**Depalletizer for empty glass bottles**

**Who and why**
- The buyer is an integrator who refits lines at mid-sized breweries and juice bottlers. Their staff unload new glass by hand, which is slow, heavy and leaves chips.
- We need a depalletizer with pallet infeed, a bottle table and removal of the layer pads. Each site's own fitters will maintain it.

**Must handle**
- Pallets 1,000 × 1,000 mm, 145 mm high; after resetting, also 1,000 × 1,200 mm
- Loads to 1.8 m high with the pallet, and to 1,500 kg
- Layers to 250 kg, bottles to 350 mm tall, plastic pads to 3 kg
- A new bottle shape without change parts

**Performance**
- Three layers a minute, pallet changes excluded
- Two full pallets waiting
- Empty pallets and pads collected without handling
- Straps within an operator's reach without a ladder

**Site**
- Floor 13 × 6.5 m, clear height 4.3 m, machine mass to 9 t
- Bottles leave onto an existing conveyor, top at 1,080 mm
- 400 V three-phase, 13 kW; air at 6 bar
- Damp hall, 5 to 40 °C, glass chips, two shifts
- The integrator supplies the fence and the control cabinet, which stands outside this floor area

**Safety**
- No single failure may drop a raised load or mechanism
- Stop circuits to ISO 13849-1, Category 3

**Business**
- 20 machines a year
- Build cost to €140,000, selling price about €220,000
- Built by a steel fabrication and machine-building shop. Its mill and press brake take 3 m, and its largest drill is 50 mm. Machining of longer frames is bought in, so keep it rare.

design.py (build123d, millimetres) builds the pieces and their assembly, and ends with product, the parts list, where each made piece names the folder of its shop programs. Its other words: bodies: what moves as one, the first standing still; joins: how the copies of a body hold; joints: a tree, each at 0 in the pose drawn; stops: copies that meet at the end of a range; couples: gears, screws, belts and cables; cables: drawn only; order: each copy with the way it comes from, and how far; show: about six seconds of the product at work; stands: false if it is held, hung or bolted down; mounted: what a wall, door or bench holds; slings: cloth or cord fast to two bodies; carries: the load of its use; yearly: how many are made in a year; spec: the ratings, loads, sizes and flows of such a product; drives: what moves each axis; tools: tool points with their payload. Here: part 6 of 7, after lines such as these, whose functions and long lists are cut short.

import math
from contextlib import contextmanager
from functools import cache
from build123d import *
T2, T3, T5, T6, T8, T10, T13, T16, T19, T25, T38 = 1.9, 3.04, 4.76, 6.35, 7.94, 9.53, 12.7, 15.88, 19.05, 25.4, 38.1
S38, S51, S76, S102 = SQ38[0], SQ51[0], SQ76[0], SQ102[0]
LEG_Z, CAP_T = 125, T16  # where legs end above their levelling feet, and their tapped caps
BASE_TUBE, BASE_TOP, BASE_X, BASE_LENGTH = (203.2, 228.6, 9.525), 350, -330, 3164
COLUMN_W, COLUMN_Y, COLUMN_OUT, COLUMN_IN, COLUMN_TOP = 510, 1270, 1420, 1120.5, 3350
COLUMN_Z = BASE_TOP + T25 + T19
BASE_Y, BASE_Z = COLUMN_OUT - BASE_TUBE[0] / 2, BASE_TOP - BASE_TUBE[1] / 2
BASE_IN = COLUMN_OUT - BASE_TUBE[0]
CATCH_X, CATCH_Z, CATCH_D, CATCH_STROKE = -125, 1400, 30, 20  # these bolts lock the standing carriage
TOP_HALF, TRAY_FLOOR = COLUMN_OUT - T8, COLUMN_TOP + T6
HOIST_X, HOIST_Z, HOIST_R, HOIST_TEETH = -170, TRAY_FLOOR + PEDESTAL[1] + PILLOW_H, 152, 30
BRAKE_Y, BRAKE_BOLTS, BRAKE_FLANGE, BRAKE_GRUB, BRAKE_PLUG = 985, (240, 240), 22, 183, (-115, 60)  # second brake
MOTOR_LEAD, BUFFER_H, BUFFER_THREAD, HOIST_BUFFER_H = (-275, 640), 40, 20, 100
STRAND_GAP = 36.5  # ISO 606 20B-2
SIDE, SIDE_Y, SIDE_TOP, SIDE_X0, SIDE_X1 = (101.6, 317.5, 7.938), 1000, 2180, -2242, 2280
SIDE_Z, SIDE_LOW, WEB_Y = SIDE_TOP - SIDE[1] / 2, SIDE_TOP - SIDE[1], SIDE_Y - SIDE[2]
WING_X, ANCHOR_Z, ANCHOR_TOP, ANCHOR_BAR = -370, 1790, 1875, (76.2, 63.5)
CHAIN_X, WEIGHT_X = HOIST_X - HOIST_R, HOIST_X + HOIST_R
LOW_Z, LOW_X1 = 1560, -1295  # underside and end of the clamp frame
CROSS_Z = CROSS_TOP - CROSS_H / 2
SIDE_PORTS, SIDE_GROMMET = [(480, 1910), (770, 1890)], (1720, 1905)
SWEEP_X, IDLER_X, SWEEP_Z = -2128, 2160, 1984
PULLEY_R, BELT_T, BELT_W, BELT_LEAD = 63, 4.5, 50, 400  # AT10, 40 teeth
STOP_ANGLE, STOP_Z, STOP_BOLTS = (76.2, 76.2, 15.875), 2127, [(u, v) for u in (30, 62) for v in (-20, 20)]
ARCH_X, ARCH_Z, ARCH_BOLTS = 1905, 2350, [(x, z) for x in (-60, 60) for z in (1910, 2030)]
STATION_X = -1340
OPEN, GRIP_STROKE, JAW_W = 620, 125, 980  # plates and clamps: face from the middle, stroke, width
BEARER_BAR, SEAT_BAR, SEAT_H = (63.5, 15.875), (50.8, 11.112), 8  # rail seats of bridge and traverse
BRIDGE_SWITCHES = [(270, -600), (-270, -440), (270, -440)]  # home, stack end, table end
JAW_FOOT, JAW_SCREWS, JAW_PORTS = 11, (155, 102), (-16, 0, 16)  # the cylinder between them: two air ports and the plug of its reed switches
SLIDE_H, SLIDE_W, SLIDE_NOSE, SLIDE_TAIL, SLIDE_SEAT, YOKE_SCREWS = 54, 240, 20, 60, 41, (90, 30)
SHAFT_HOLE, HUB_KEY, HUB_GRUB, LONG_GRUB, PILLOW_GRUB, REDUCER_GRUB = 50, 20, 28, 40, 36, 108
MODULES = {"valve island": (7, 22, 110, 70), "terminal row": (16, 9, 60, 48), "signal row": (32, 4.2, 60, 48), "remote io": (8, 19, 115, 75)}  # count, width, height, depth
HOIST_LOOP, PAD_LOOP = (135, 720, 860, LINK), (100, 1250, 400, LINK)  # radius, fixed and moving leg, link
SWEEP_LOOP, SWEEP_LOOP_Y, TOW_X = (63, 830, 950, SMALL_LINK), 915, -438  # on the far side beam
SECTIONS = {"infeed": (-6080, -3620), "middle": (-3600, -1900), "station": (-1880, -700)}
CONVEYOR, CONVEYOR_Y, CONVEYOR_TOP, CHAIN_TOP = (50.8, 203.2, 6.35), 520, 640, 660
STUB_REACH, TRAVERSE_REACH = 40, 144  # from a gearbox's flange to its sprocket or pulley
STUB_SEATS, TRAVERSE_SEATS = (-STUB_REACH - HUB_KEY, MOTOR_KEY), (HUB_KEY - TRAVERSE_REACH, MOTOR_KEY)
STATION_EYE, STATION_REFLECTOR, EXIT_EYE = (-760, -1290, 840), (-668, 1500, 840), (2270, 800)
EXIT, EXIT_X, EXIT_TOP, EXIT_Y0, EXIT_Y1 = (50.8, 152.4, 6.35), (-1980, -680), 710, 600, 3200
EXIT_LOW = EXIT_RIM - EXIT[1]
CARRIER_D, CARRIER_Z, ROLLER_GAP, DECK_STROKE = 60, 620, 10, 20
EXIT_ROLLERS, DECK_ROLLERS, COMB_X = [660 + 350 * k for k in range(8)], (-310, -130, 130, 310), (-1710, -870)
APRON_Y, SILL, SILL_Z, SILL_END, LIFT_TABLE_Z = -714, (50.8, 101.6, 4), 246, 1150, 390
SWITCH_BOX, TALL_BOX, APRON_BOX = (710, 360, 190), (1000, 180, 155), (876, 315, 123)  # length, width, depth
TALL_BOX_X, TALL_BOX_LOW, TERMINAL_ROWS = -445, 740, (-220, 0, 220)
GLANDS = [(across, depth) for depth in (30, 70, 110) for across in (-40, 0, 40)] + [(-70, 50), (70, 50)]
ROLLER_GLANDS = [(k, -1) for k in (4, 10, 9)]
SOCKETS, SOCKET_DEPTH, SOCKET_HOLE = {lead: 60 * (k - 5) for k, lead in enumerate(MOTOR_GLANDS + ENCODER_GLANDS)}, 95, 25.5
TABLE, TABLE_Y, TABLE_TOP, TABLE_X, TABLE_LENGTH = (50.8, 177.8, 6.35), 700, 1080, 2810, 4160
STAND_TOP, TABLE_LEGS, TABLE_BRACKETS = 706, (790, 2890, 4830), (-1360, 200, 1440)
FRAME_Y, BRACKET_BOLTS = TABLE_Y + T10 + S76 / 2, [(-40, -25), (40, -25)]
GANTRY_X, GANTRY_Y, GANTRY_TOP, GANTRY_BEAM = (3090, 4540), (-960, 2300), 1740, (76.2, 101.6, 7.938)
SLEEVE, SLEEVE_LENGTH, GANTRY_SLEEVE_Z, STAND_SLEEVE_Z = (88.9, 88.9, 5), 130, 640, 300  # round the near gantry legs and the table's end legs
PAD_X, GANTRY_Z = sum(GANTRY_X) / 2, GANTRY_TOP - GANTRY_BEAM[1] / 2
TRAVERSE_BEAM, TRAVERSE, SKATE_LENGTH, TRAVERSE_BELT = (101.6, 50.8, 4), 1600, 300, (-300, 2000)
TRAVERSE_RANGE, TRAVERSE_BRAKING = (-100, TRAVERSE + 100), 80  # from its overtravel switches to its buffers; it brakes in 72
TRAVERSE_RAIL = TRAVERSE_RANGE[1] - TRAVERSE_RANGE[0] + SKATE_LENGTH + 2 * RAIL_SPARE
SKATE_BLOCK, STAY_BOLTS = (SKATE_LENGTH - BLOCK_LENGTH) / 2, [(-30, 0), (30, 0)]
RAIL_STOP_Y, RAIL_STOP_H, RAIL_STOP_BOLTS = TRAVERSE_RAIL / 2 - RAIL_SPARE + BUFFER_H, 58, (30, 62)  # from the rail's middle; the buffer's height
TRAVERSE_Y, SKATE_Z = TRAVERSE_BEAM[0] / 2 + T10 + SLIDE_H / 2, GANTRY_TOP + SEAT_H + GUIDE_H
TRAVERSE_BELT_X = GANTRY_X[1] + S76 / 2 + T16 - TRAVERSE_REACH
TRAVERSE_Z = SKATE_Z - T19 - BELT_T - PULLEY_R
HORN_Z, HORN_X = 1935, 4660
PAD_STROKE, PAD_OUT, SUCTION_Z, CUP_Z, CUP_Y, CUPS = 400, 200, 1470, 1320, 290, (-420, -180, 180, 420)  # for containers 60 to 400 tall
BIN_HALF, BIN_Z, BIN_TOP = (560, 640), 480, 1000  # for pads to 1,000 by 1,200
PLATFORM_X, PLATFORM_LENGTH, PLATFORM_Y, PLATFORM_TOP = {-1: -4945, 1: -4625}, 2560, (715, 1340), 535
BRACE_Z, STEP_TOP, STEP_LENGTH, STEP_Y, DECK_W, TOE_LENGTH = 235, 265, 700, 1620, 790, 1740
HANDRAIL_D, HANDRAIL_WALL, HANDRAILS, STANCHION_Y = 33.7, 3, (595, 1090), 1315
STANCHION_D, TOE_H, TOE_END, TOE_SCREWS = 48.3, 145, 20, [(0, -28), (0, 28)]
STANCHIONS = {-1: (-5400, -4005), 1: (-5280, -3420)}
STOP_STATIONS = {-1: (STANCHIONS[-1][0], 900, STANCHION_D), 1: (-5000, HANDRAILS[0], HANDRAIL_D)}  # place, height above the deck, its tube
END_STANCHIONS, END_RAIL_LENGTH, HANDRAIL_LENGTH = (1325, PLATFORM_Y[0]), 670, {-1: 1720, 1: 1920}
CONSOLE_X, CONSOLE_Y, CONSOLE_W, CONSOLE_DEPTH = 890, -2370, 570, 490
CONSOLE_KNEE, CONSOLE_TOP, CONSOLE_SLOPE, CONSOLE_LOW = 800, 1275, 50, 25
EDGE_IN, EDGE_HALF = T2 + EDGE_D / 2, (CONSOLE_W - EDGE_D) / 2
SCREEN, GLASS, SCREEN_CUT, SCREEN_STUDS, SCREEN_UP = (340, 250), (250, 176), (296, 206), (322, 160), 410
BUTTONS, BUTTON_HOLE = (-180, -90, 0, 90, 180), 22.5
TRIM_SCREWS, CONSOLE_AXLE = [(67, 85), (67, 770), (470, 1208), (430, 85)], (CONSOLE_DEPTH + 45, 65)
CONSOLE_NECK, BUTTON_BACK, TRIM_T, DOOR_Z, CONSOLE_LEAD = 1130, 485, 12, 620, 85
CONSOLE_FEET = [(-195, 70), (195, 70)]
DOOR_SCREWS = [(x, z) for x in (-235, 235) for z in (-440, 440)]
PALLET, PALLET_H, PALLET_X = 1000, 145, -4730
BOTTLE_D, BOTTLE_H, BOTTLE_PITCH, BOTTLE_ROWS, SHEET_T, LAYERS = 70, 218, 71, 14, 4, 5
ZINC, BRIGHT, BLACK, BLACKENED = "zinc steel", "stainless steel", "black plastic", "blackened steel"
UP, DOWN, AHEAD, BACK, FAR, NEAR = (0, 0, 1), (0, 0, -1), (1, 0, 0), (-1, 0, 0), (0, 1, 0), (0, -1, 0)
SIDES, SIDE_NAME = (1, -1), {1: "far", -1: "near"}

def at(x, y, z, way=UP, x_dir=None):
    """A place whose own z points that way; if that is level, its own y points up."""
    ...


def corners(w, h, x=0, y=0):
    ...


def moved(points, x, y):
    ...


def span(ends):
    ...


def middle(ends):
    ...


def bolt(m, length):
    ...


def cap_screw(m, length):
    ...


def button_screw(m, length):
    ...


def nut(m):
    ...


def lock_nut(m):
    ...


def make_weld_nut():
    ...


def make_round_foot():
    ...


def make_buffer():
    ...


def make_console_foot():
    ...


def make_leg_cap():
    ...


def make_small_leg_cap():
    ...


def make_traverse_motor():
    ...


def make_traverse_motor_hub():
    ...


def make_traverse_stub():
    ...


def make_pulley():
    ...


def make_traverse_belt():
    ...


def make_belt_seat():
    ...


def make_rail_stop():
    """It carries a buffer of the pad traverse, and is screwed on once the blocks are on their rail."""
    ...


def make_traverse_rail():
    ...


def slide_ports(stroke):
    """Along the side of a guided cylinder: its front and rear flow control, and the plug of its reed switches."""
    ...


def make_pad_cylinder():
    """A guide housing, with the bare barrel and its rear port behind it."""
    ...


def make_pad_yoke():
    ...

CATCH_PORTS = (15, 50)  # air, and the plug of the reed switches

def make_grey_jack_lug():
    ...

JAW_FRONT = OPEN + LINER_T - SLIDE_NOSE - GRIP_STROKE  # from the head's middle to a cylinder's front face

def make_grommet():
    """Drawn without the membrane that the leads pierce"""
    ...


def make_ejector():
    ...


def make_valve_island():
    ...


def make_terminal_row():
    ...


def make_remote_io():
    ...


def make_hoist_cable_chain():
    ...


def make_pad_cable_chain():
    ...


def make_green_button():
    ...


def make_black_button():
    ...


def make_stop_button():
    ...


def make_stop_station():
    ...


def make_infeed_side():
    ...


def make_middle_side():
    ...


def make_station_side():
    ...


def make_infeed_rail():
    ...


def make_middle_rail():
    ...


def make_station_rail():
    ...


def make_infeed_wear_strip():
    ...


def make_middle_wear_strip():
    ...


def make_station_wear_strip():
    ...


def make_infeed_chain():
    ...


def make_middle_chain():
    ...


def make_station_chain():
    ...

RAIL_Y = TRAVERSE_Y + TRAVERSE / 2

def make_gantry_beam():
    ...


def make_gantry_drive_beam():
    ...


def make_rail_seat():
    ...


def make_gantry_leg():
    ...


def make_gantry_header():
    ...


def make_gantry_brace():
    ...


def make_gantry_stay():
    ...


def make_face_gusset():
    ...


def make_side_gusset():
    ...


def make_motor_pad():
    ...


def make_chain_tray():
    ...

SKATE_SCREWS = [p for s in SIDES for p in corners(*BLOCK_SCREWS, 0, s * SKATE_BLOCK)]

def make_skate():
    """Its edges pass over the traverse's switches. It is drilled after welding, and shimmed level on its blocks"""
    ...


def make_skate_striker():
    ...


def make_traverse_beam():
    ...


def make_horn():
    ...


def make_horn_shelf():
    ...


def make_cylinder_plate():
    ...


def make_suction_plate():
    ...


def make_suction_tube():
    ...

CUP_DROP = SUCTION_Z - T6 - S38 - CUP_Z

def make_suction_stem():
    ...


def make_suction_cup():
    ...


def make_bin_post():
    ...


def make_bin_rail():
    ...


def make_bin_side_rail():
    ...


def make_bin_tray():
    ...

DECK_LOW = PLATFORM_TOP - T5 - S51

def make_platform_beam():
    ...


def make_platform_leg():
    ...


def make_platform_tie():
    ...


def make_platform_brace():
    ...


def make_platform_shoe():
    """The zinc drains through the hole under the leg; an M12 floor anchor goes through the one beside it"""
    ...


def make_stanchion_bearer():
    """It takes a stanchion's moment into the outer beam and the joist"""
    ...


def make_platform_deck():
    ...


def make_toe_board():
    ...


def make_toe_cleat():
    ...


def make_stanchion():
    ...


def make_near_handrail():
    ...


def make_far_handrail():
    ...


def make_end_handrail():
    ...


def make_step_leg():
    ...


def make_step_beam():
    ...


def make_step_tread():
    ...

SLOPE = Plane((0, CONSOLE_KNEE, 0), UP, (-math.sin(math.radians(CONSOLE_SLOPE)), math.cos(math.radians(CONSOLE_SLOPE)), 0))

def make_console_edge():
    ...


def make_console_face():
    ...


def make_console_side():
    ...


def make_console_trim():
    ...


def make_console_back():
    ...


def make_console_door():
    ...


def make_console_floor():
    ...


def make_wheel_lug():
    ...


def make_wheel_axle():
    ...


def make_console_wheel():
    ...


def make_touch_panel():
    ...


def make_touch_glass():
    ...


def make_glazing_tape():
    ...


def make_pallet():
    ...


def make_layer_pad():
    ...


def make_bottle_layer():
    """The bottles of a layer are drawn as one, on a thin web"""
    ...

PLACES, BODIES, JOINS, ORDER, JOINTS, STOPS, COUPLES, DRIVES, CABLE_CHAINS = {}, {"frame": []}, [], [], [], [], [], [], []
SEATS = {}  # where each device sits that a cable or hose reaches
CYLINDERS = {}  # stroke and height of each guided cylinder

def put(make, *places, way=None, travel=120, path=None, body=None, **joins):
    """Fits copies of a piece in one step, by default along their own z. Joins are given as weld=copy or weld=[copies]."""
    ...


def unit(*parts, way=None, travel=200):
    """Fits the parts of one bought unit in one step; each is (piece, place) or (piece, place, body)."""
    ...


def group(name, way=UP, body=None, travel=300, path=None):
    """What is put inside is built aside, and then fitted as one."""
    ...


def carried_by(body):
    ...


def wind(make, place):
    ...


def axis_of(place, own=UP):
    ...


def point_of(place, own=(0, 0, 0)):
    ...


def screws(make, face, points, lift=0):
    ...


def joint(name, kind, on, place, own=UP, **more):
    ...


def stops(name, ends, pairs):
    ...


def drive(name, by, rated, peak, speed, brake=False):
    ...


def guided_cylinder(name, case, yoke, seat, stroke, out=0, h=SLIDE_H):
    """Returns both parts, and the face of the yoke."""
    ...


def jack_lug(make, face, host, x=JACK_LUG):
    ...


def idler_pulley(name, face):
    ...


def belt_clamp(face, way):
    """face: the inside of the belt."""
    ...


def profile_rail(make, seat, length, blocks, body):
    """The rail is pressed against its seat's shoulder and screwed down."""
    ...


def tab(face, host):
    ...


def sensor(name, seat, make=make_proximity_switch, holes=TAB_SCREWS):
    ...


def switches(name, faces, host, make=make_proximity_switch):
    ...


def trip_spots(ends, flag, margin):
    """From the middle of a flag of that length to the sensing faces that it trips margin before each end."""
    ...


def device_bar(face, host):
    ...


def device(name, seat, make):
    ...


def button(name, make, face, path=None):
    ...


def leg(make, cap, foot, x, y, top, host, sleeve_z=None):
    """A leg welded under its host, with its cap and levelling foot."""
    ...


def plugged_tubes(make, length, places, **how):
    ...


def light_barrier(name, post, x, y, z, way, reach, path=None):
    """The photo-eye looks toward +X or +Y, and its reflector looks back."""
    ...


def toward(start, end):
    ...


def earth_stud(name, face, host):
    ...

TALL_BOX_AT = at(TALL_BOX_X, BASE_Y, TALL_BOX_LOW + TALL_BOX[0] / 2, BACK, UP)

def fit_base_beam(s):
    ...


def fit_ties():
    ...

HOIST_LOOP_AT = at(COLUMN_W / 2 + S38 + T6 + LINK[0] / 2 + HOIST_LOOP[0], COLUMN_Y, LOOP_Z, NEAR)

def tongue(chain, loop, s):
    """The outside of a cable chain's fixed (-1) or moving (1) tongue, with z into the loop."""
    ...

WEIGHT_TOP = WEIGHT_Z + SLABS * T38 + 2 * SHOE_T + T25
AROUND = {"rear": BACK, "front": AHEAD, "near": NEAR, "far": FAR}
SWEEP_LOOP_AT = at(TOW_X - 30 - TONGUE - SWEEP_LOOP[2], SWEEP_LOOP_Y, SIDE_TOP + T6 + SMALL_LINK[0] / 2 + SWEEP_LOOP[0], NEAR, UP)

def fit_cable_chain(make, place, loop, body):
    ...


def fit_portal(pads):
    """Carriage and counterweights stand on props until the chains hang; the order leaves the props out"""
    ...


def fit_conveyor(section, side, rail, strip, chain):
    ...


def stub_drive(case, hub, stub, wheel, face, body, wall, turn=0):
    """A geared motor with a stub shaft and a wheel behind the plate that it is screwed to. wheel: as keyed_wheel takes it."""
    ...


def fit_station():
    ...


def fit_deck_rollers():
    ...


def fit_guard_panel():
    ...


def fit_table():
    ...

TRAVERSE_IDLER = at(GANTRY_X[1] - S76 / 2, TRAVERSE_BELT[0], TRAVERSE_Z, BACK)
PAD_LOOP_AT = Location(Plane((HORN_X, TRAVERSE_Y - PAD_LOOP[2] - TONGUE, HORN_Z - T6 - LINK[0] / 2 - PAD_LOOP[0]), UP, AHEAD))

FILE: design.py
def fit_bin():
    with group("pad bin"):
        spots, posts, lower = corners(2 * BIN_HALF[0], 2 * BIN_HALF[1], PAD_X, TRAVERSE), [], []
        for k, (x, y) in enumerate(spots):
            u, v = spots[(k + 1) % 4]
            way = ((u > x) - (u < x), (v > y) - (v < y), 0)
            posts.append(put(make_bin_post, at(x, y, (BIN_TOP + LEG_Z + CAP_T) / 2), weld=rails if k else []))
            rails = [put(make_bin_side_rail if k % 2 else make_bin_rail, at((x + u) / 2, (y + v) / 2, z, way), way=(way[1], -way[0], 0), weld=posts[-1:] + posts[:k // 3]) for z in (BIN_Z - S38 / 2, BIN_TOP - 40)]
            lower.append(rails[0])
            put(make_small_leg_cap, at(x, y, LEG_Z + CAP_T / 2), way=DOWN, weld=posts[-1])
            put(make_round_foot, at(x, y, 0), way=DOWN)
        put(make_bin_tray, at(PAD_X, TRAVERSE, BIN_Z, AHEAD), way=UP, weld=lower[1::2])


def fit_gantry_frame():
    beams, legs, low = [], [], GANTRY_TOP - GANTRY_BEAM[1]
    for x, make, e in zip(GANTRY_X, (make_gantry_beam, make_gantry_drive_beam), (-1, 1)):
        with group("gantry trestle" if e < 0 else "gantry drive trestle", AHEAD):
            beams.append(put(make, at(x, 0, GANTRY_Z, NEAR)))
            put(make_rail_seat, at(x, RAIL_Y, GANTRY_TOP + SEAT_BAR[1] / 2, NEAR), way=UP, weld=beams[-1])
            legs.append([leg(make_gantry_leg, make_leg_cap, make_round_foot, x, y, low, beams[-1], sleeve) for y, sleeve in zip(GANTRY_Y, (GANTRY_SLEEVE_Z, None))])
            for y, s, post in zip(GANTRY_Y, SIDES, legs[-1]):
                put(make_side_gusset, at(x + e * 25, y + s * S76 / 2, low, (s, 0, 0)), way=(e, 0, 0), weld=[post, beams[-1]])
        if e < 0:
            headers = put(make_gantry_header, *[at(PAD_X, y, GANTRY_Z, AHEAD) for y in GANTRY_Y], weld=beams[0])
            braces = [put(make_gantry_brace, at(PAD_X, y, 500, AHEAD), weld=post) for y, post in zip(GANTRY_Y, legs[0])]
    JOINS.extend([[header, beams[1], "weld"] for header in headers] + [[brace, post, "weld"] for brace, post in zip(braces, legs[1])])
    for x, e, pair in zip(GANTRY_X, (-1, 1), legs):
        for y, s, post, header in zip(GANTRY_Y, (-1, 1), pair, headers):
            put(make_face_gusset, at(x + e * S76 / 2, y + s * (S76 + T5) / 2, GANTRY_TOP, (0, e, 0)), way=(0, s, 0), weld=[post, header])
    for x, pair in zip(GANTRY_X, legs):
        put(make_gantry_stay, at(x, -FRAME_Y, STAND_TOP + T13 + T10 / 2), weld=pair[0])
    put(make_motor_pad, at(GANTRY_X[1] + (S76 + T16) / 2, TRAVERSE_BELT[1], TRAVERSE_Z, AHEAD), weld=beams[1])
    jack_lug(make_grey_jack_lug, TRAVERSE_IDLER, beams[1])
    earth_stud("gantry", at(GANTRY_X[0], GANTRY_Y[0] + S76 / 2, STAND_TOP - 155, FAR, AHEAD), legs[0][0])
    face = tongue(PAD_LOOP_AT, PAD_LOOP, -1) * Pos(0, 0, -T6)
    tab(face, put(make_chain_tray, at(GANTRY_X[1] + S76 / 2, face.position.Y - 660, face.position.Z - T3, NEAR), way=AHEAD, weld=beams[1]))
    spots = [(-1, y) for y in (40, 130, TRAVERSE)] + [(1, y) for y in trip_spots(TRAVERSE_RANGE, SKATE_LENGTH, TRAVERSE_BRAKING)]  # home, table, bin; overtravel
    switches("traverse", [at(GANTRY_X[0] + e * S76 / 2, TRAVERSE_Y + y, SKATE_Z - 62, (e, 0, 0)) for e, y in spots], beams[0])


def fit_pad_remover():
    with group("pad remover", path=[(0, 0, 335), (-40, 0, 0), (0, 0, 1500)]):
        fit_gantry_frame()
        for x in GANTRY_X:
            profile_rail(make_traverse_rail, at(x, RAIL_Y, GANTRY_TOP + SEAT_H, UP, FAR), TRAVERSE_RAIL, [s * SKATE_BLOCK - TRAVERSE / 2 for s in SIDES], "pad traverse")
            buffers = []
            for e in (-1, 1):
                stop = at(x, RAIL_Y + e * RAIL_STOP_Y, GANTRY_TOP, (e, 0, 0))
                put(make_rail_stop, stop, way=UP)
                put(cap_screw(8, 25), *[stop * at(u, STOP_ANGLE[2], 0, FAR) for u in RAIL_STOP_BOLTS])
                buffers.append(put(make_buffer, stop * at(0, RAIL_STOP_H, 0, BACK), path=[(0, -e * 20, 0), (0, 0, 150)]))
        face = at(TRAVERSE_BELT_X + TRAVERSE_REACH, TRAVERSE_BELT[1], TRAVERSE_Z, AHEAD)
        motor, pulley = stub_drive(make_traverse_motor, make_traverse_motor_hub, make_traverse_stub, (make_pulley, face, TRAVERSE_SEATS[0], LONG_GRUB, DOWN), face, "traverse shaft", T16)
        joint("traverse shaft", "hinge", "frame", face)
        idler = idler_pulley("traverse idler", TRAVERSE_IDLER)
        belt = wind(make_traverse_belt, at(TRAVERSE_BELT_X, TRAVERSE_BELT[0], TRAVERSE_Z, AHEAD))
        seat = at(PAD_X, SLIDE_H / 2, SUCTION_Z + PAD_OUT + SLIDE_NOSE, NEAR, DOWN)
        with carried_by("pad traverse"):
            with group("traverse"):
                beam = put(make_traverse_beam, at(PAD_X, TRAVERSE_Y, SKATE_Z + T10 + TRAVERSE_BEAM[1] / 2, AHEAD))
                skates = put(make_skate, *[at(x, TRAVERSE_Y, SKATE_Z + T10 / 2, UP, way) for x, way in zip(GANTRY_X, (BACK, AHEAD))], way=DOWN, weld=beam)
                for x, skate in zip(GANTRY_X, skates):
                    strikers = put(make_skate_striker, *[at(x, TRAVERSE_Y + e * (SKATE_LENGTH - T10) / 2, SKATE_Z + T10, NEAR) for e in (-1, 1)], way=UP, weld=skate)
                put(make_belt_seat, at(TRAVERSE_BELT_X, TRAVERSE_Y, SKATE_Z - T19 / 2, DOWN, FAR), weld=skates[1])
                horn = put(make_horn, at(HORN_X, TRAVERSE_Y, HORN_Z, NEAR), way=UP, weld=beam)
                shelf = put(make_horn_shelf, at(HORN_X, TRAVERSE_Y, HORN_Z + T10 / 2), way=AHEAD, weld=horn)
                tab(tongue(PAD_LOOP_AT, PAD_LOOP, 1) * Pos(0, 0, -T6), shelf)
                put(make_cylinder_plate, seat * Pos(0, 0, -T10 / 2), weld=beam)
                device("traverse", device_bar(at(PAD_X + 330, TRAVERSE_Y + TRAVERSE_BEAM[0] / 2, SKATE_Z + T10 + 20, FAR), beam), make_valve_island)
            screws(cap_screw(6, 16), at(0, TRAVERSE_Y, SKATE_Z + T10), [p for x in GANTRY_X for p in moved(SKATE_SCREWS, x, 0)])
            clamp = belt_clamp(at(TRAVERSE_BELT_X, TRAVERSE_Y, TRAVERSE_Z + PULLEY_R, DOWN, FAR), BACK)
            pair, yoke = guided_cylinder("pad lift", make_pad_cylinder, make_pad_yoke, seat, GRIP_STROKE, PAD_OUT)
        with carried_by("pad lift"):
            with group("suction frame", DOWN):
                hub = put(make_suction_plate, at(PAD_X, 0, SUCTION_Z - T6 / 2))
                put(make_suction_tube, *[at(PAD_X, s * CUP_Y, SUCTION_Z - T6 - S38 / 2, AHEAD) for s in SIDES], way=DOWN, weld=hub)
                for s in SIDES:
                    sensor(f"{SIDE_NAME[s]} ejector", tab(at(PAD_X, s * 170, SUCTION_Z, UP, (s, 0, 0)), hub), make_ejector)
                for x, y in [(PAD_X + x, s * CUP_Y) for s in SIDES for x in CUPS]:
                    put(make_suction_cup, at(x, y, CUP_Z), way=DOWN, press=put(make_suction_stem, at(x, y, CUP_Z + CUP_DROP), way=DOWN))
                    put(lock_nut(12), at(x, y, SUCTION_Z - T6))
            screws(cap_screw(8, 20), yoke, corners(*YOKE_SCREWS), T6)
    for x in GANTRY_X:
        screws(bolt(10, 20), at(x, -FRAME_Y, STAND_TOP + T13 + T10), STAY_BOLTS)
    stops("pad traverse", TRAVERSE_RANGE, zip(strikers, buffers))
    joint("pad traverse", "slide", "frame", at(PAD_X, TRAVERSE_Y, SKATE_Z, FAR), range=TRAVERSE_RANGE)
    joint("pad lift", "slide", "pad traverse", yoke, DOWN, range=[PAD_OUT - PAD_STROKE, PAD_OUT], after={"pad traverse": TRAVERSE})
    COUPLES.append({"follows": "traverse shaft", "drive": "pad traverse", "ratio": -360 / BELT_LEAD, "between": [pulley, clamp], "belt": belt})
    COUPLES.append({"follows": "traverse idler", "drive": "traverse shaft", "between": [idler, pulley], "belt": belt})
    drive("pad traverse", motor, 530, 1060, 900, brake=True)  # 3.75 N m x 10 x 0.9 on a radius of 63.7
    drive("pad lift", pair, 570, 630, 400)


# ------------------------------------------------------------------------ platforms, console and load


def fit_platform(s):
    centre, outward = PLATFORM_X[s], (0, s, 0)
    x0, xs = centre - PLATFORM_LENGTH / 2, [centre + k * (PLATFORM_LENGTH - S51) / 2 for k in (-1, 0, 1)]

    def shod(make, x, y, top, host):
        post = put(make, at(x, s * y, (top + T6) / 2), way=DOWN, weld=host)
        put(make_platform_shoe, at(x, s * y, T6 / 2, UP, (s if y > PLATFORM_Y[0] else -s, 0, 0)), way=DOWN, weld=post)
        return post

    with group(f"{SIDE_NAME[s]} platform", outward):
        deck = put(make_platform_deck, at(centre, s * (PLATFORM_Y[1] + S51 / 2 - DECK_W / 2), PLATFORM_TOP - T5 / 2, UP, (s, 0, 0)))
        rows = []
        for y in PLATFORM_Y:
            beam = put(make_platform_beam, at(centre, s * y, DECK_LOW + S51 / 2, AHEAD), way=DOWN, weld=deck)
            rows.append([shod(make_platform_leg, x, y, DECK_LOW, beam) for x in xs])
            for k in (0, 1):
                put(make_platform_brace, at(middle(xs[k:k + 2]), s * y, BRACE_Z, AHEAD), way=outward, weld=rows[-1][k:k + 2])
        joist = put(make_platform_beam, at(centre, s * middle(PLATFORM_Y), DECK_LOW + S51 / 2, AHEAD), way=BACK, weld=deck)
        put(make_stanchion_bearer, *[at(x, s * (PLATFORM_Y[1] - span(PLATFORM_Y) / 4), DECK_LOW + S51 / 2, NEAR) for x in STANCHIONS[s]], way=DOWN, weld=[deck, beam, joist])
        for x, pair in zip(xs, zip(*rows)):
            put(make_platform_tie, at(x, s * middle(PLATFORM_Y), DECK_LOW - S38 / 2, NEAR), way=BACK, weld=[*pair, joist])
            put(make_platform_tie, at(x, s * middle(PLATFORM_Y), BRACE_Z + 50, NEAR), way=BACK, weld=pair)
        if s < 0:
            with group("step", outward):
                tread = put(make_step_tread, at(x0 + STEP_LENGTH / 2, s * (STEP_Y + PLATFORM_Y[1] + S51) / 2, STEP_TOP - T5 / 2))
                beams = put(make_step_beam, *[at(x0 + STEP_LENGTH / 2, s * y, STEP_TOP - T5 - S51 / 2, AHEAD) for y in (STEP_Y, PLATFORM_Y[1] + S51)], way=DOWN, weld=tread)
                for x in (x0 + S51 / 2, x0 + STEP_LENGTH - S51 / 2):
                    shod(make_step_leg, x, STEP_Y, STEP_TOP - T5 - S51, beams[0])
            JOINS.append([beams[1], rows[1][0], "weld"])
            posts = put(make_stanchion, *[at(x0 + 40, s * y, PLATFORM_TOP, UP, NEAR) for y in END_STANCHIONS], weld=deck)
            plugged_tubes(make_end_handrail, END_RAIL_LENGTH, [at(x0 + 40, s * middle(END_STANCHIONS), PLATFORM_TOP + z, NEAR) for z in HANDRAILS], weld=posts)
        posts = put(make_stanchion, *[at(x, s * STANCHION_Y, PLATFORM_TOP, UP, (-s, 0, 0)) for x in STANCHIONS[s]], weld=deck)
        rails = plugged_tubes(make_near_handrail if s < 0 else make_far_handrail, HANDRAIL_LENGTH[s],
                              [at(STANCHIONS[s][0] - 30 + HANDRAIL_LENGTH[s] / 2, s * STANCHION_Y, PLATFORM_TOP + z, AHEAD) for z in HANDRAILS], weld=posts)
        toe_y, toe_z, toe_x = s * (STANCHION_Y + STANCHION_D / 2 + T16), PLATFORM_TOP + TOE_H / 2, STANCHIONS[s][0] - TOE_END
        cleats = [at(x, toe_y, toe_z, outward) for x in STANCHIONS[s] if x < toe_x + TOE_LENGTH]
        for cleat, post in zip(cleats, posts):
            put(make_toe_cleat, cleat * Pos(0, 0, -T16 / 2), weld=post)
        put(make_toe_board, at(toe_x + TOE_LENGTH / 2, toe_y + s * T3 / 2, toe_z, NEAR), way=outward, weld=deck)
        x, height, d = STOP_STATIONS[s]
        seat = tab(at(x, s * (STANCHION_Y - d / 2), PLATFORM_TOP + height, (0, -s, 0)), posts[0] if s < 0 else rails[0])
        for cleat in cleats:
            screws(cap_screw(6, 16), cleat, TOE_SCREWS, T3)
        sensor(f"{SIDE_NAME[s]} stop station", seat, make_stop_station)


def fit_console():
    profile = at(CONSOLE_X, CONSOLE_Y, 0, AHEAD)
    with group("console"):
        face = put(make_console_face, profile)
        floor = put(make_console_floor, at(CONSOLE_X, CONSOLE_Y, CONSOLE_LOW + T5 / 2), way=FAR, weld=face)
        edges = put(make_console_edge, *[profile * Pos(0, 0, s * EDGE_HALF) for s in SIDES], way=FAR, weld=[face, floor])
        seats = [device_bar(at(CONSOLE_X, CONSOLE_Y + T2, z, FAR), face) for z in (250, 600)]
        earth_stud("console", at(CONSOLE_X + 60, CONSOLE_Y + 150, CONSOLE_LOW + T5, UP, NEAR), floor)
        with group("console back", FAR):
            back = put(make_console_back, profile, weld=[face, floor])
            put(make_weld_nut, *[at(CONSOLE_X + x, CONSOLE_Y + CONSOLE_DEPTH - T3, DOOR_Z + z, NEAR) for x, z in DOOR_SCREWS], weld=back)
        for s, edge in zip(SIDES, edges):
            with group(("right" if s > 0 else "left") + " console side", (s, 0, 0)):
                side = put(make_console_side, profile * Pos(0, 0, s * (CONSOLE_W + T3) / 2), weld=[edge, floor, back])
                put(make_weld_nut, *[at(CONSOLE_X + s * CONSOLE_W / 2, CONSOLE_Y + y, z, (-s, 0, 0)) for y, z in TRIM_SCREWS], weld=side)
            put(make_wheel_lug, profile * Pos(*CONSOLE_AXLE, s * (CONSOLE_W / 2 - 20 - T13 / 2)), way=FAR, weld=back)
        for s in SIDES:
            outward, name = (s, 0, 0), ("right" if s > 0 else "left") + " console wheel"
            put(make_console_trim, profile * Pos(0, 0, s * (CONSOLE_W / 2 + T3 + TRIM_T / 2)), way=outward)
            put(button_screw(6, 20), *[at(CONSOLE_X + s * (CONSOLE_W / 2 + T3 + TRIM_T), CONSOLE_Y + y, z, outward) for y, z in TRIM_SCREWS])
            hub = profile * at(*CONSOLE_AXLE, s * (CONSOLE_W / 2 - 20), (0, 0, s))
            unit((make_wheel_axle, hub), (make_console_wheel, hub, name))
            joint(name, "hinge", "frame", hub)
        put(make_console_foot, *[at(x, y, CONSOLE_LOW, DOWN) for x, y in moved(CONSOLE_FEET, CONSOLE_X, CONSOLE_Y)])
        put(nut(8), *[at(x, y, CONSOLE_LOW + T5) for x, y in moved(CONSOLE_FEET, CONSOLE_X, CONSOLE_Y)], travel=400)
        SEATS["touch panel"] = screen = profile * SLOPE.location * Pos(0, SCREEN_UP)
        put(make_touch_glass, screen, glue=put(make_glazing_tape, screen, glue=put(make_touch_panel, screen)))
        put(nut(5), *[screen * at(x, y, -T2, DOWN) for x, y in corners(*SCREEN_STUDS)], travel=350)
        for k, make in enumerate((make_green_button, make_stop_button, make_black_button, make_green_button, make_black_button)):
            button(f"console button {k}", make, at(CONSOLE_X + BUTTONS[k], CONSOLE_Y + BUTTON_BACK, CONSOLE_TOP), [(0, 0, -60), (0, -100, -400), (0, 400, 0)])
        for seat, make in zip(seats, (make_terminal_row, make_remote_io)):
            device("console", seat, make)
        put(make_grommet, at(CONSOLE_X, CONSOLE_Y + CONSOLE_DEPTH, CONSOLE_LEAD, FAR), press=back)
        door = at(CONSOLE_X, CONSOLE_Y + CONSOLE_DEPTH + T2 / 2, DOOR_Z, FAR)
        put(make_console_door, door)
        screws(button_screw(6, 10), door, DOOR_SCREWS, T2 / 2)


LAYER_H = BOTTLE_H + SHEET_T
TOP_LAYER_Z = CHAIN_TOP + PALLET_H + (LAYERS - 1) * LAYER_H + SHEET_T
HOVER = 9
FEED, CARRY, SINK = STATION_X - PALLET_X, PAD_X - STATION_X, TOP_LAYER_Z - TABLE_TOP - HOVER
PAD_WAY, PAD_FALL = math.hypot(TRAVERSE, PAD_OUT), TABLE_TOP + BOTTLE_H + PAD_OUT - BIN_Z - 15
FAR_OFF = 60000
SUNK, FALLEN = math.degrees(SINK / FAR_OFF), math.degrees(PAD_FALL / FAR_OFF)


def fit_load():
    below = put(make_pallet, at(PALLET_X, 0, CHAIN_TOP), body="load")
    for k in range(LAYERS):
        z, top = CHAIN_TOP + PALLET_H + k * LAYER_H, k == LAYERS - 1
        pad = put(make_layer_pad, at(PALLET_X, 0, z), body="load", rests=below)
        below = put(make_bottle_layer, at(PALLET_X, 0, z + SHEET_T), body="top layer" if top else "load", rests=[] if top else pad)
    put(make_layer_pad, at(PALLET_X, 0, TOP_LAYER_Z + BOTTLE_H), body="top pad")
    joint("load", "slide", "frame", at(PALLET_X, 0, CHAIN_TOP, AHEAD), range=[0, FEED], loose=True, after={"hoist": 700})
    joint("top layer", "turn-slide", "load", at(PALLET_X + FAR_OFF, 0, TOP_LAYER_Z, AHEAD), about=NEAR, loose=True,
          range={"slide": [0, CARRY], "turn": [0, SUNK]}, after={"hoist": 800, "top layer.slide": CARRY})
    joint("top pad", "turn-slide", "top layer", at(PALLET_X, FAR_OFF, TOP_LAYER_Z + BOTTLE_H), (0, TRAVERSE / PAD_WAY, PAD_OUT / PAD_WAY), about=AHEAD, loose=True,
          range={"slide": [0, PAD_WAY], "turn": [0, FALLEN]},
          after={"load": FEED, "top layer.slide": CARRY, "top layer.turn": SUNK, "pad lift": PAD_OUT, "top pad.slide": PAD_WAY})


BASES = {hand: fit_base_beam(hand) for hand in SIDES}
fit_ties()
REFLECTOR_POST = fit_station()
fit_conveyor("station", make_station_side, make_station_rail, make_station_wear_strip, make_station_chain)
fit_deck_rollers()
fit_portal(BASES)
fit_conveyor("middle", make_middle_side, make_middle_rail, make_middle_wear_strip, make_middle_chain)
fit_conveyor("infeed", make_infeed_side, make_infeed_rail, make_infeed_wear_strip, make_infeed_chain)
fit_guard_panel()
light_barrier("station eye", REFLECTOR_POST, *STATION_REFLECTOR, toward(STATION_REFLECTOR, STATION_EYE), 50, path=[(0, 0, 90), (-300, 0, 0), (0, -200, 0)])
fit_table()
fit_bin()

fit_pad_remover()
fit_cable_chain(make_hoist_cable_chain, HOIST_LOOP_AT, HOIST_LOOP, "hoist")
fit_cable_chain(make_pad_cable_chain, PAD_LOOP_AT, PAD_LOOP, "pad traverse")
for hand in SIDES:
    fit_platform(hand)
fit_console()
fit_load()


# ======================================================================== hoist chains, cables and hoses

# Supply, from a cabinet of its own with main isolator, 32 A fuses, motor protection and 24 V fuses, to the terminal box on the far base beam
#   400 V 3~ from two servo drives and six inverters, 25 A in all. The eight motor cables, the two encoder cables and the second brake's cable
#     each have their own screen and their own keyed connector in the box's wall, and touch no terminal
#   24 V 10 A control rail, bus and stop channels, by the modular connector to 64 signal terminals: six bus cables of 8 cores, and 5 cores to the air unit
#   24 V 40 A roller rail, 60 A for 5 s, by that connector's 70 A module to 16 heavy terminals; three feeds of 4 mm2 leave there, for four rollers each
#   air 6 bar from the service unit on the guard post; its dump valve and pressure switch have a 24 V lead
# Motors, with their driver, peak current and cable:
#   hoist                  servo drive, 36 A for 3 s    4G4 with two brake cores to the drive's brake output, and an encoder cable
#   hoist's second brake   safety relay, 230 V 0.7 A    5G1, with the cores of its release switch
#   sweep                  servo drive, 11 A            4G1.5 with two brake cores, and an encoder cable, through the hoist's cable chain
#   bridge                 inverter, 3 A                hybrid cable with brake and encoder cores, through the hoist's cable chain
#   pad traverse           inverter, 3 A                hybrid cable with brake and encoder cores, along the table
#   conveyors and table    inverters, 5 A each          4G1.5 each
#   motor rollers          built-in drivers, 4.4 A      24 V and bus, looped through four rollers: 18 A a feed, 53 A in all
# Inputs and valves, by the station that their lead or hose goes to; each cylinder's two reed switches share a lead:
#   apron box    five hoist switches; waiting, stop and station eyes; valve, reeds and pressure switch of the roller deck; the platforms' two stop buttons
#   carriage     five sweep switches, three bridge switches, two slack-chain switches, layer finder, pressure switch; valves and reeds of the clamps and catches
#   head         valves, reeds and three pressure switches of the plates
#   table        two table eyes, five traverse switches; the bus goes on to the valves, reeds and vacuum switches of the pad lift
#   button box   exit eye, three buttons, and a stop button on two safety channels
#   console      touch panel, four buttons, and a stop button on two safety channels
# A stop button, an overtravel switch or a slack chain takes the torque off every drive, drops the brakes and the roller rail and dumps the air.
# Check valves keep the head's plates shut, and the pad lift and the roller deck up. The brakes stop the hoist in 0.2 s; the throttled catch bolts take 1 s to reach their bars, so they lock it only at rest.
# The fence and light curtains belong to the site and go into the same stop circuit; the machine must not run without them
# Every frame that carries a 400 V motor, the columns, the console, the terminal box and its lid are bonded by a green-yellow lead on a stud of their own
# The clips that hold leads and hoses along the frames are left out

CABLES = []
CORD, HOSE, EARTH = "black rubber", "#4f8fd0 plastic", "#8db13a plastic"


def to(**coordinates):
    return coordinates


def lay(d, finish, *route):
    """route: corners, moves by to(), and the name of the body that carries what follows. Corners are rounded to four diameters."""
    body, stations, through = "frame", [], []
    for item in route:
        if isinstance(item, str):
            body = item
            continue
        point = Vector(*[item.get(axis, v) for axis, v in zip("xyz", stations[-1][1])] if isinstance(item, dict) else item)
        if not stations or (point - stations[-1][1]).length > 1:
            stations.append((body, point))
    for k, ((first, p), (second, q)) in enumerate(zip(stations, stations[1:])):
        way = (q - p).normalized()
        cut = way * min(4 * d, 0.48 * (q - p).length)
        for carrier, point in ((first, p + cut * (k > 0)), (second, q - cut * (k < len(stations) - 2))):
            through.append([carrier, [round(v, 1) for v in point], [round(v, 3) for v in way]])
    CABLES.append({"d": d, "finish": finish, "through": through})


def socket(name, own, way, out=50):
    """The two points by which a lead leaves a device; reversed, it arrives."""
    return [point_of(SEATS[name], Vector(own) + Vector(way) * reach) for reach in (0, out)]


def pin(name, k, side, row=35):
    """Terminal or port k on one long side of a row of modules."""
    height = next(size[2] for kind, size in MODULES.items() if name.endswith(kind))
    return socket(name, (15 * k - 68, side * height / 2, row), (0, side, 0), 45)


def port(name, k):
    """A guided cylinder's two air ports (0, 1) and the plug of its reed switches (2)."""
    stroke, h = CYLINDERS[name]
    return socket(name, (slide_ports(stroke)[k], SLIDE_W / 2 + 22, h / 2), FAR, 55 + 10 * k)


def lug(name):
    return socket(name + " earth", (26, 0, 8), AHEAD, 40)


def switch_plug(name):
    return socket(name, (0, -66, 22), NEAR, 35)


def eye_plug(name):
    return socket(name, (0, -54, 15), NEAR, 32)


def motor_box(name, side, out=60):
    return socket(name, (195, side * 40, 165), (0, side, 0), out)[::-1]


def gland(k, s):
    """From a cable's own connector, or its row of terminals, out through gland k of the box's upper (1) or lower (-1) end."""
    (across, depth), end = GLANDS[k], s * TALL_BOX[0] / 2
    if (k, s) in SOCKETS:
        along, lane, level = SOCKETS[k, s], across / 2 - 25, SOCKET_DEPTH
        start = (along, TALL_BOX[1] / 2 - 30, level)
    else:
        along, lane, level = TERMINAL_ROWS[0 if (k, s) in ROLLER_GLANDS else 1 + (s > 0)] + 12 * (k - 5), across / 3, 135
        start = (along, lane, 60)
    return [point_of(TALL_BOX_AT, p) for p in (start, (along, lane, level), (s * 350, lane, level), (end - s * 60, across, depth), (end + s * 80, across, depth))]


def through_chain(place, loop, lane, body):
    radius, fixed, moving, _ = loop
    bend = [Vector(-radius / math.cos(math.radians(15)), 0, lane).rotate(Axis.Z, -15 - 30 * k) for k in range(6)]
    return [point_of(place, p) for p in [(-radius, -fixed - 130, lane), *bend]] + [body, point_of(place, (radius, -moving - 130, lane))]


def lay_hoist_chains():
    """Two duplex roller chains 20B-2, each from the carriage over its sprocket to a counterweight."""
    for s in SIDES:
        for y in (s * COLUMN_Y - STRAND_GAP / 2, s * COLUMN_Y + STRAND_GAP / 2):
            turns = [at(HOIST_X, y, HOIST_Z, NEAR) * Rot(0, 0, -30 * k) for k in range(7)]
            wrap = [["hoist shaft" if k == 3 else "frame", point_of(turn, (-HOIST_R, 0, 0)), axis_of(turn, FAR)] for k, turn in enumerate(turns)]
            CABLES.append({"d": 26, "finish": BLACKENED, "through": [["hoist", [CHAIN_X, y, ANCHOR_TOP + 55], UP], *wrap, [f"{SIDE_NAME[s]} weight", [WEIGHT_X, y, WEIGHT_TOP + 55], DOWN]]})


def into_top_beam(k, lane):
    """Up the far column and through the grommet in the tray."""
    return [*gland(k, 1), to(z=2100 - 2 * lane), to(y=BASE_Y + 40), to(x=MOTOR_LEAD[0] + lane), to(z=COLUMN_TOP - 9), to(y=860), to(y=760, z=COLUMN_TOP - 90), to(y=MOTOR_LEAD[1])]


def lay_hoist_leads():
    for n, (d, k, lane, own, out) in enumerate(((14, 2, 5, (200, 130, -440), 70), (8, 5, -7, (200, 85, -582), 100))):
        lay(d, CORD, *into_top_beam(k, lane), to(z=HOIST_Z + 110), to(x=30, y=260, z=HOIST_Z + 200 - 15 * n), *socket("hoist", own, FAR, out)[::-1])
    lay(8, CORD, *into_top_beam(9, -16), to(z=HOIST_Z + BRAKE_PLUG[1]), *socket("safety brake", (*BRAKE_PLUG, 190), UP)[::-1])
    lay(6, EARTH, *into_top_beam(10, 16), to(z=TRAY_FLOOR + 55), to(y=MOTOR_LEAD[1] - 50), *lug("top beam")[::-1])


def air_outlet(n):
    return socket("guard air unit", (-79, 12 * n - 18, 35), BACK, 45 + 12 * (n % 2))


def to_carriage(lane):
    """Round the far column and through its cable chain."""
    return [to(z=1900 + 16 * lane), to(y=COLUMN_OUT + 24), to(x=HOIST_LOOP_AT.position.X - HOIST_LOOP[0]),
            *through_chain(HOIST_LOOP_AT, HOIST_LOOP, 11 * (lane - 3.5), "hoist")]


def onto_far_beam(lane):
    return [*to_carriage(lane), to(x=590 - 14 * lane, y=SIDE_Y + 70), to(z=SIDE_TOP + 6.5), to(y=SIDE_Y - 7 - 12 * lane)]


def in_side_beam(s, lane, x):
    """From behind the front plate along a side beam's lower flange, and over its edge at x."""
    return [to(z=SIDE_LOW + T8 + 6), to(y=s * (925 + 9 * lane)), to(x=x), to(y=s * 865)]


def over_arch(x):
    """Along the near side beam, out through its grommet, over the arch, and back along the far side beam to x."""
    (port_x, port_z), low, inside, outside = SIDE_GROMMET, SIDE_LOW + T8 + 6, WEB_Y - 12, SIDE_Y + 30
    return [to(z=low), to(y=-inside), to(x=port_x), to(z=port_z), to(y=-outside), to(x=ARCH_X - 125), to(z=SIDE_TOP + 50), to(x=ARCH_X - 72, z=ARCH_Z),
            to(y=outside), to(x=ARCH_X - 125, z=SIDE_TOP + 50), to(z=port_z), to(x=port_x), to(y=inside), to(z=low), to(x=x), to(y=850)]


def lay_carriage():
    valves, station = "carriage valve island", "carriage remote io"
    for lane, (d, x) in enumerate(((8, 375), (12, 310))):
        lay(d, CORD, *gland(lane, 1), *onto_far_beam(lane), to(x=SWEEP_X + x), to(y=SIDE_Y + 240), *socket("sweep shaft", (x, 0, 176), UP, 64)[::-1])
    lay(10, CORD, *gland(4, 1), *onto_far_beam(2), to(x=SIDE_X0 + 41), *pin(station, 9, 1)[::-1])
    lay(10, HOSE, *air_outlet(3), *onto_far_beam(3), to(x=SIDE_X0 + 55), *pin(valves, 9, 1)[::-1])
    lay(12, CORD, *gland(3, 1), *to_carriage(6), to(z=CROSS_Z + 100), *motor_box("bridge screw", -1))
    lay(6, CORD, "hoist", *pin(station, 8, 1), *pin(valves, 0, 1)[::-1])
    for k in range(3):  # two hoses and a lead to each clamp
        kind, source, row = ((8, HOSE, "hoist"), valves, 35) if k < 2 else ((5, CORD, "hoist"), station, 60)
        lay(*kind, *pin(source, 5 + k, -1, row), to(z=SIDE_LOW - 40), to(y=420), to(x=-2150, z=LOW_Z + 40), *port("rear clamp", k)[::-1])
        end = port("front clamp", k)
        lay(*kind, *pin(source, k, -1, row), *in_side_beam(-1, (2, 3, -1.6)[k], -900 + 10 * k), to(z=end[0][2] + 21), to(x=max(end[0][0], -610)), to(y=-560),
            to(y=-450, z=end[0][2]), to(y=end[1][1]), *end[::-1])
        for s in SIDES:
            end = port(SIDE_NAME[s] + " clamp", k)
            lay(*kind, *pin(source, (7 if s > 0 else 3) + k, -1, row), *in_side_beam(s, (0, 1, -0.9)[k], -1950 + 10 * k), to(z=SIDE_LOW - 120),
                to(x=end[1][0], y=s * 920, z=LOW_Z + 100), to(y=s * 880, z=end[1][2]), *end[::-1])
    for s in SIDES:
        side = SIDE_NAME[s]
        air, reeds = (socket(side + " catch", (0, 51, z), FAR)[::-1] for z in CATCH_PORTS)
        lay(8, HOSE, "hoist", *pin(valves, 9 if s > 0 else 2, -1), *in_side_beam(s, 4, CATCH_X), to(z=1700), *air)
        lay(5, CORD, "hoist", *pin(station, 8 if s > 0 else 3, -1, 60), *in_side_beam(s, -2.3, CATCH_X + 10), to(z=1700), *reeds)
        d, route = (5, [*pin(station, 5, -1), *in_side_beam(s, 5, -570)]) if s < 0 else (10, [*pin(station, 7, -1, 20), *over_arch(-570)])
        lay(d, CORD, "hoist", *route, to(z=1480), to(y=s * 1060), to(x=-332), *switch_plug(side + " slack switch")[::-1])
    for k in range(5):
        end = switch_plug(f"sweep switch {k}")
        lay(5, CORD, "hoist", *pin(station, 1 + k, -1), *in_side_beam(-1, 7, -2020 - 7 * k)[:3], to(z=SWEEP_Z + 46 + 7 * k), to(x=end[1][0]), *end[::-1])
    for k, (x, _) in enumerate(BRIDGE_SWITCHES):
        end = switch_plug(f"bridge switch {k}")
        lay(5, CORD, "hoist", *pin(station, 4 + k, -1, 20), *in_side_beam(-1, 6, x + 45 * (k == 2)), to(z=end[0][2]), to(y=end[1][1]), *end[::-1])
    for kind, source, x, end in (((5, CORD), station, 410, switch_plug("clamp air switch")), ((4, HOSE), valves, 400, socket("clamp air switch", (0, 66, 22), FAR, 25))):
        lay(*kind, "hoist", *pin(source, 1, -1, 20), *in_side_beam(-1, 6, x), to(z=end[1][2]), *end[::-1])
    lay(5, CORD, "hoist", *pin(station, 0, -1), to(z=SIDE_LOW - 15), to(y=-880), to(x=SIDE_X0 - 150), *socket("layer finder", (35, 0, 49), UP)[::-1])


def lay_head():
    valves, station, (x0, y, z), x1 = "valve box valve island", "valve box remote io", point_of(SEATS["valve box", -1]), point_of(SEATS["valve box", 1])[0]
    for n, (finish, start, end) in enumerate(((CORD, gland(6, 1), station), (HOSE, air_outlet(2), valves))):
        lay(10, finish, *start, *onto_far_beam(4 + n), to(x=-280), *through_chain(SWEEP_LOOP_AT, SWEEP_LOOP, 12 * n - 6, "sweep"),
            to(y=700, z=z + 8), to(x=x0 - 100 - 14 * n), to(y=y - 6 + 12 * n), to(x=x0 + 65), *pin(end, 0, -1)[::-1])
    lay(6, CORD, "sweep", *pin(station, 1, -1), *pin(valves, 9, -1)[::-1])
    for k in range(3):
        name, lane = f"head switch {k}", x0 - 45 - 7 * k
        lay(5, CORD, "sweep", *switch_plug(name), to(x=x0 + 40), to(x=lane, z=z - 5), to(y=y + 7 * (k - 1)), to(x=x0 + 45), *pin(station, 3 + k, -1)[::-1])
        lay(4, HOSE, "sweep", *socket(name, (0, 66, 22), FAR, 25), to(x=x0 + 40), to(x=lane, z=z - 12), to(y=y + 7 * (k - 1)), to(x=x0 + 45), *pin(valves, 3 + k, -1)[::-1])
    for n, side in enumerate(AROUND):
        name = side + " plate"
        stroke, h = CYLINDERS[name]
        for k in range(3):  # two hoses and a lead, down through the deck's middle window
            kind, start = ((6, HOSE), pin(valves, 2 * n + k, 1)) if k < 2 else ((5, CORD), pin(station, n, 1))
            drop = [point_of(SEATS[name], (60 - JAW_FRONT, JAW_PORTS[k], level)) for level in (-T10 - S51 - 8, h / 2)]
            lay(*kind, "sweep", *start, to(x=x1 - 55, y=y + 8 * n - 12, z=z + 7 * k - 7), to(x=x1 + 60), to(z=drop[0][2]), *drop,
                point_of(SEATS[name], (-stroke - SLIDE_TAIL - 20, JAW_PORTS[k], h / 2)))


def along_sill(lane):
    return [to(z=BASE_TOP + 55), to(y=SILL_END - 20), to(x=EXIT_X[1] + S51 + 9, y=SILL_END - 170, z=SILL_Z + 40 - 14 * lane)]


def into_apron_box(lane, kind, k):
    x, y, z = point_of(SEATS["apron box", 1])
    across, along = (9 * (lane % 4 - 1.5), 9 * (lane // 4 - 1)) if lane < 12 else (9 * (lane % 2 - 0.5), 17 if lane < 14 else -17)
    return [to(z=170), to(x=x + across), to(y=y + along), to(z=z + 48), *pin("apron box " + kind, k, 1)[::-1]]


def off_platform(s, e):
    """From plug e of a stop button down the first stanchion, through a slot of the deck, and under that to the conveyor's side."""
    plug, x = socket(f"{SIDE_NAME[s]} stop station", (s * e * 9, -54, 22), NEAR, 28), STANCHIONS[s][0]
    post, slot, low = (x + 9 * e, s * (STANCHION_Y - 37)), (x + 55 + 5 * e, s * (STANCHION_Y - 165)), DECK_LOW - 3
    return [*plug, (*post, plug[1][2] - 80), (*post, PLATFORM_TOP + 20), (*slot, PLATFORM_TOP + 15), (*slot, low), (slot[0], s * (CONVEYOR_Y + 28), low)]


def lay_station():
    for n, section in enumerate(SECTIONS):
        end = motor_box(section + " motor", 1 if section == "station" else -1, 76 + 13 * n)
        lay(12, CORD, *gland(6 + n, -1), *along_sill(n), to(y=-CONVEYOR_Y - 8), to(z=end[0][2]), to(x=end[0][0]), *end)
    lay(10, CORD, *gland(3, -1), *along_sill(3), to(x=EXIT_X[1] + S51 + 30, y=-580), *into_apron_box(5, "remote io", 0))
    lay(8, HOSE, *air_outlet(0), to(x=TALL_BOX_X - 50, z=900), to(y=1480), *along_sill(4), to(y=-595), *into_apron_box(6, "valve island", 0))
    for k in (0, 1):
        lay(6, HOSE, *port("roller deck", k), *into_apron_box(9 + k, "valve island", 3 + k))
    lay(5, CORD, *port("roller deck", 2), *into_apron_box(11, "remote io", 8))
    lay(5, CORD, *eye_plug("stop eye"), *into_apron_box(12, "remote io", 1))
    lay(4, HOSE, *socket("apron box switch", (0, 66, 22), FAR, 25), to(y=APRON_Y - 200), to(x=-1020, z=300), *into_apron_box(13, "valve island", 6))
    lay(6, CORD, *pin("apron box remote io", 9, -1), *pin("apron box valve island", 0, -1)[::-1])
    for k, lane in enumerate((0, 1, 2, 7, 14)):
        start = switch_plug(f"hoist switch {k}") if k < 4 else [*switch_plug("hoist home switch"), to(y=5 + 6 * k - COLUMN_IN)]
        lay(5, CORD, *start, to(x=238, y=5 + 6 * k - COLUMN_IN), to(z=COLUMN_Z + 30), to(y=-1050), to(z=BASE_TOP - 14), to(y=6 * k - 1200),
            to(x=-900), *into_apron_box(lane, "remote io", 2 + k / 2))
    near = off_platform(-1, -1)[::-1]
    lay(5, CORD, *off_platform(1, 1), to(x=near[0][0]), to(z=400), to(y=near[0][1]), *near)
    lay(5, CORD, *off_platform(-1, 1), to(x=-1010), *into_apron_box(15, "remote io", 9))
    lay(5, CORD, *eye_plug("station eye"), to(y=-1275, z=600), to(z=BASE_TOP + 25), to(y=-1180), *into_apron_box(3, "remote io", 5))
    lay(5, CORD, *eye_plug("waiting eye"), to(x=-2290), to(z=496), to(y=-CONVEYOR_Y - 6), to(x=-1000), *into_apron_box(8, "remote io", 6))
    lay(5, CORD, *switch_plug("apron box switch"), to(x=-1130), to(x=-1020, z=300), *into_apron_box(4, "remote io", 7))
    deck_x, exit_x, exit_z = COMB_X[1] - ROLLER_GAP / 2, EXIT_X[1] - ROLLER_GAP / 2, CARRIER_Z + DECK_STROKE - 10
    fours = EXIT_ROLLERS[:4], EXIT_ROLLERS[4:]
    for body, x, ys, z, low in (("roller deck", deck_x, DECK_ROLLERS, CARRIER_Z - 10, 415), *[("frame", exit_x, ys, exit_z, 570) for ys in fours]):
        for y0, y1 in zip(ys, ys[1:]):
            lay(8, CORD, body, (x, y0 + 4, z), to(z=low), to(y=y1 - 4), to(z=z))
    lay(8, CORD, *gland(*ROLLER_GLANDS[2]), *along_sill(7.5), to(y=DECK_ROLLERS[0] - 4), to(x=deck_x), "roller deck", to(z=CARRIER_Z - 10))
    for n, (lead, ys) in enumerate(zip(ROLLER_GLANDS, fours)):
        lay(8, CORD, *gland(*lead), to(z=EXIT_LOW - 45 - 12 * n), to(x=exit_x - 15), to(y=ys[2 - 2 * n]), to(z=EXIT_LOW + 20), to(x=exit_x, z=EXIT_LOW + 60), to(z=exit_z))


def along_base(lane):
    return [to(z=BASE_TOP + 70), to(y=BASE_IN - 25 - 16 * lane), to(x=-400, z=BASE_TOP - 13)]


def along_table(lane):
    return [*along_base(lane), to(x=TABLE_LEGS[0] - 40 - 14 * lane), to(y=FRAME_Y + S76 / 2 + 8), to(z=STAND_TOP - 14 - 16 * lane)]


def up_gantry(lane):
    return [to(x=GANTRY_X[1] + 80 + 14 * lane), to(z=8), to(y=GANTRY_Y[1]), to(z=200), to(x=GANTRY_X[1] + 34 + 14 * lane, z=320), to(z=1520)]
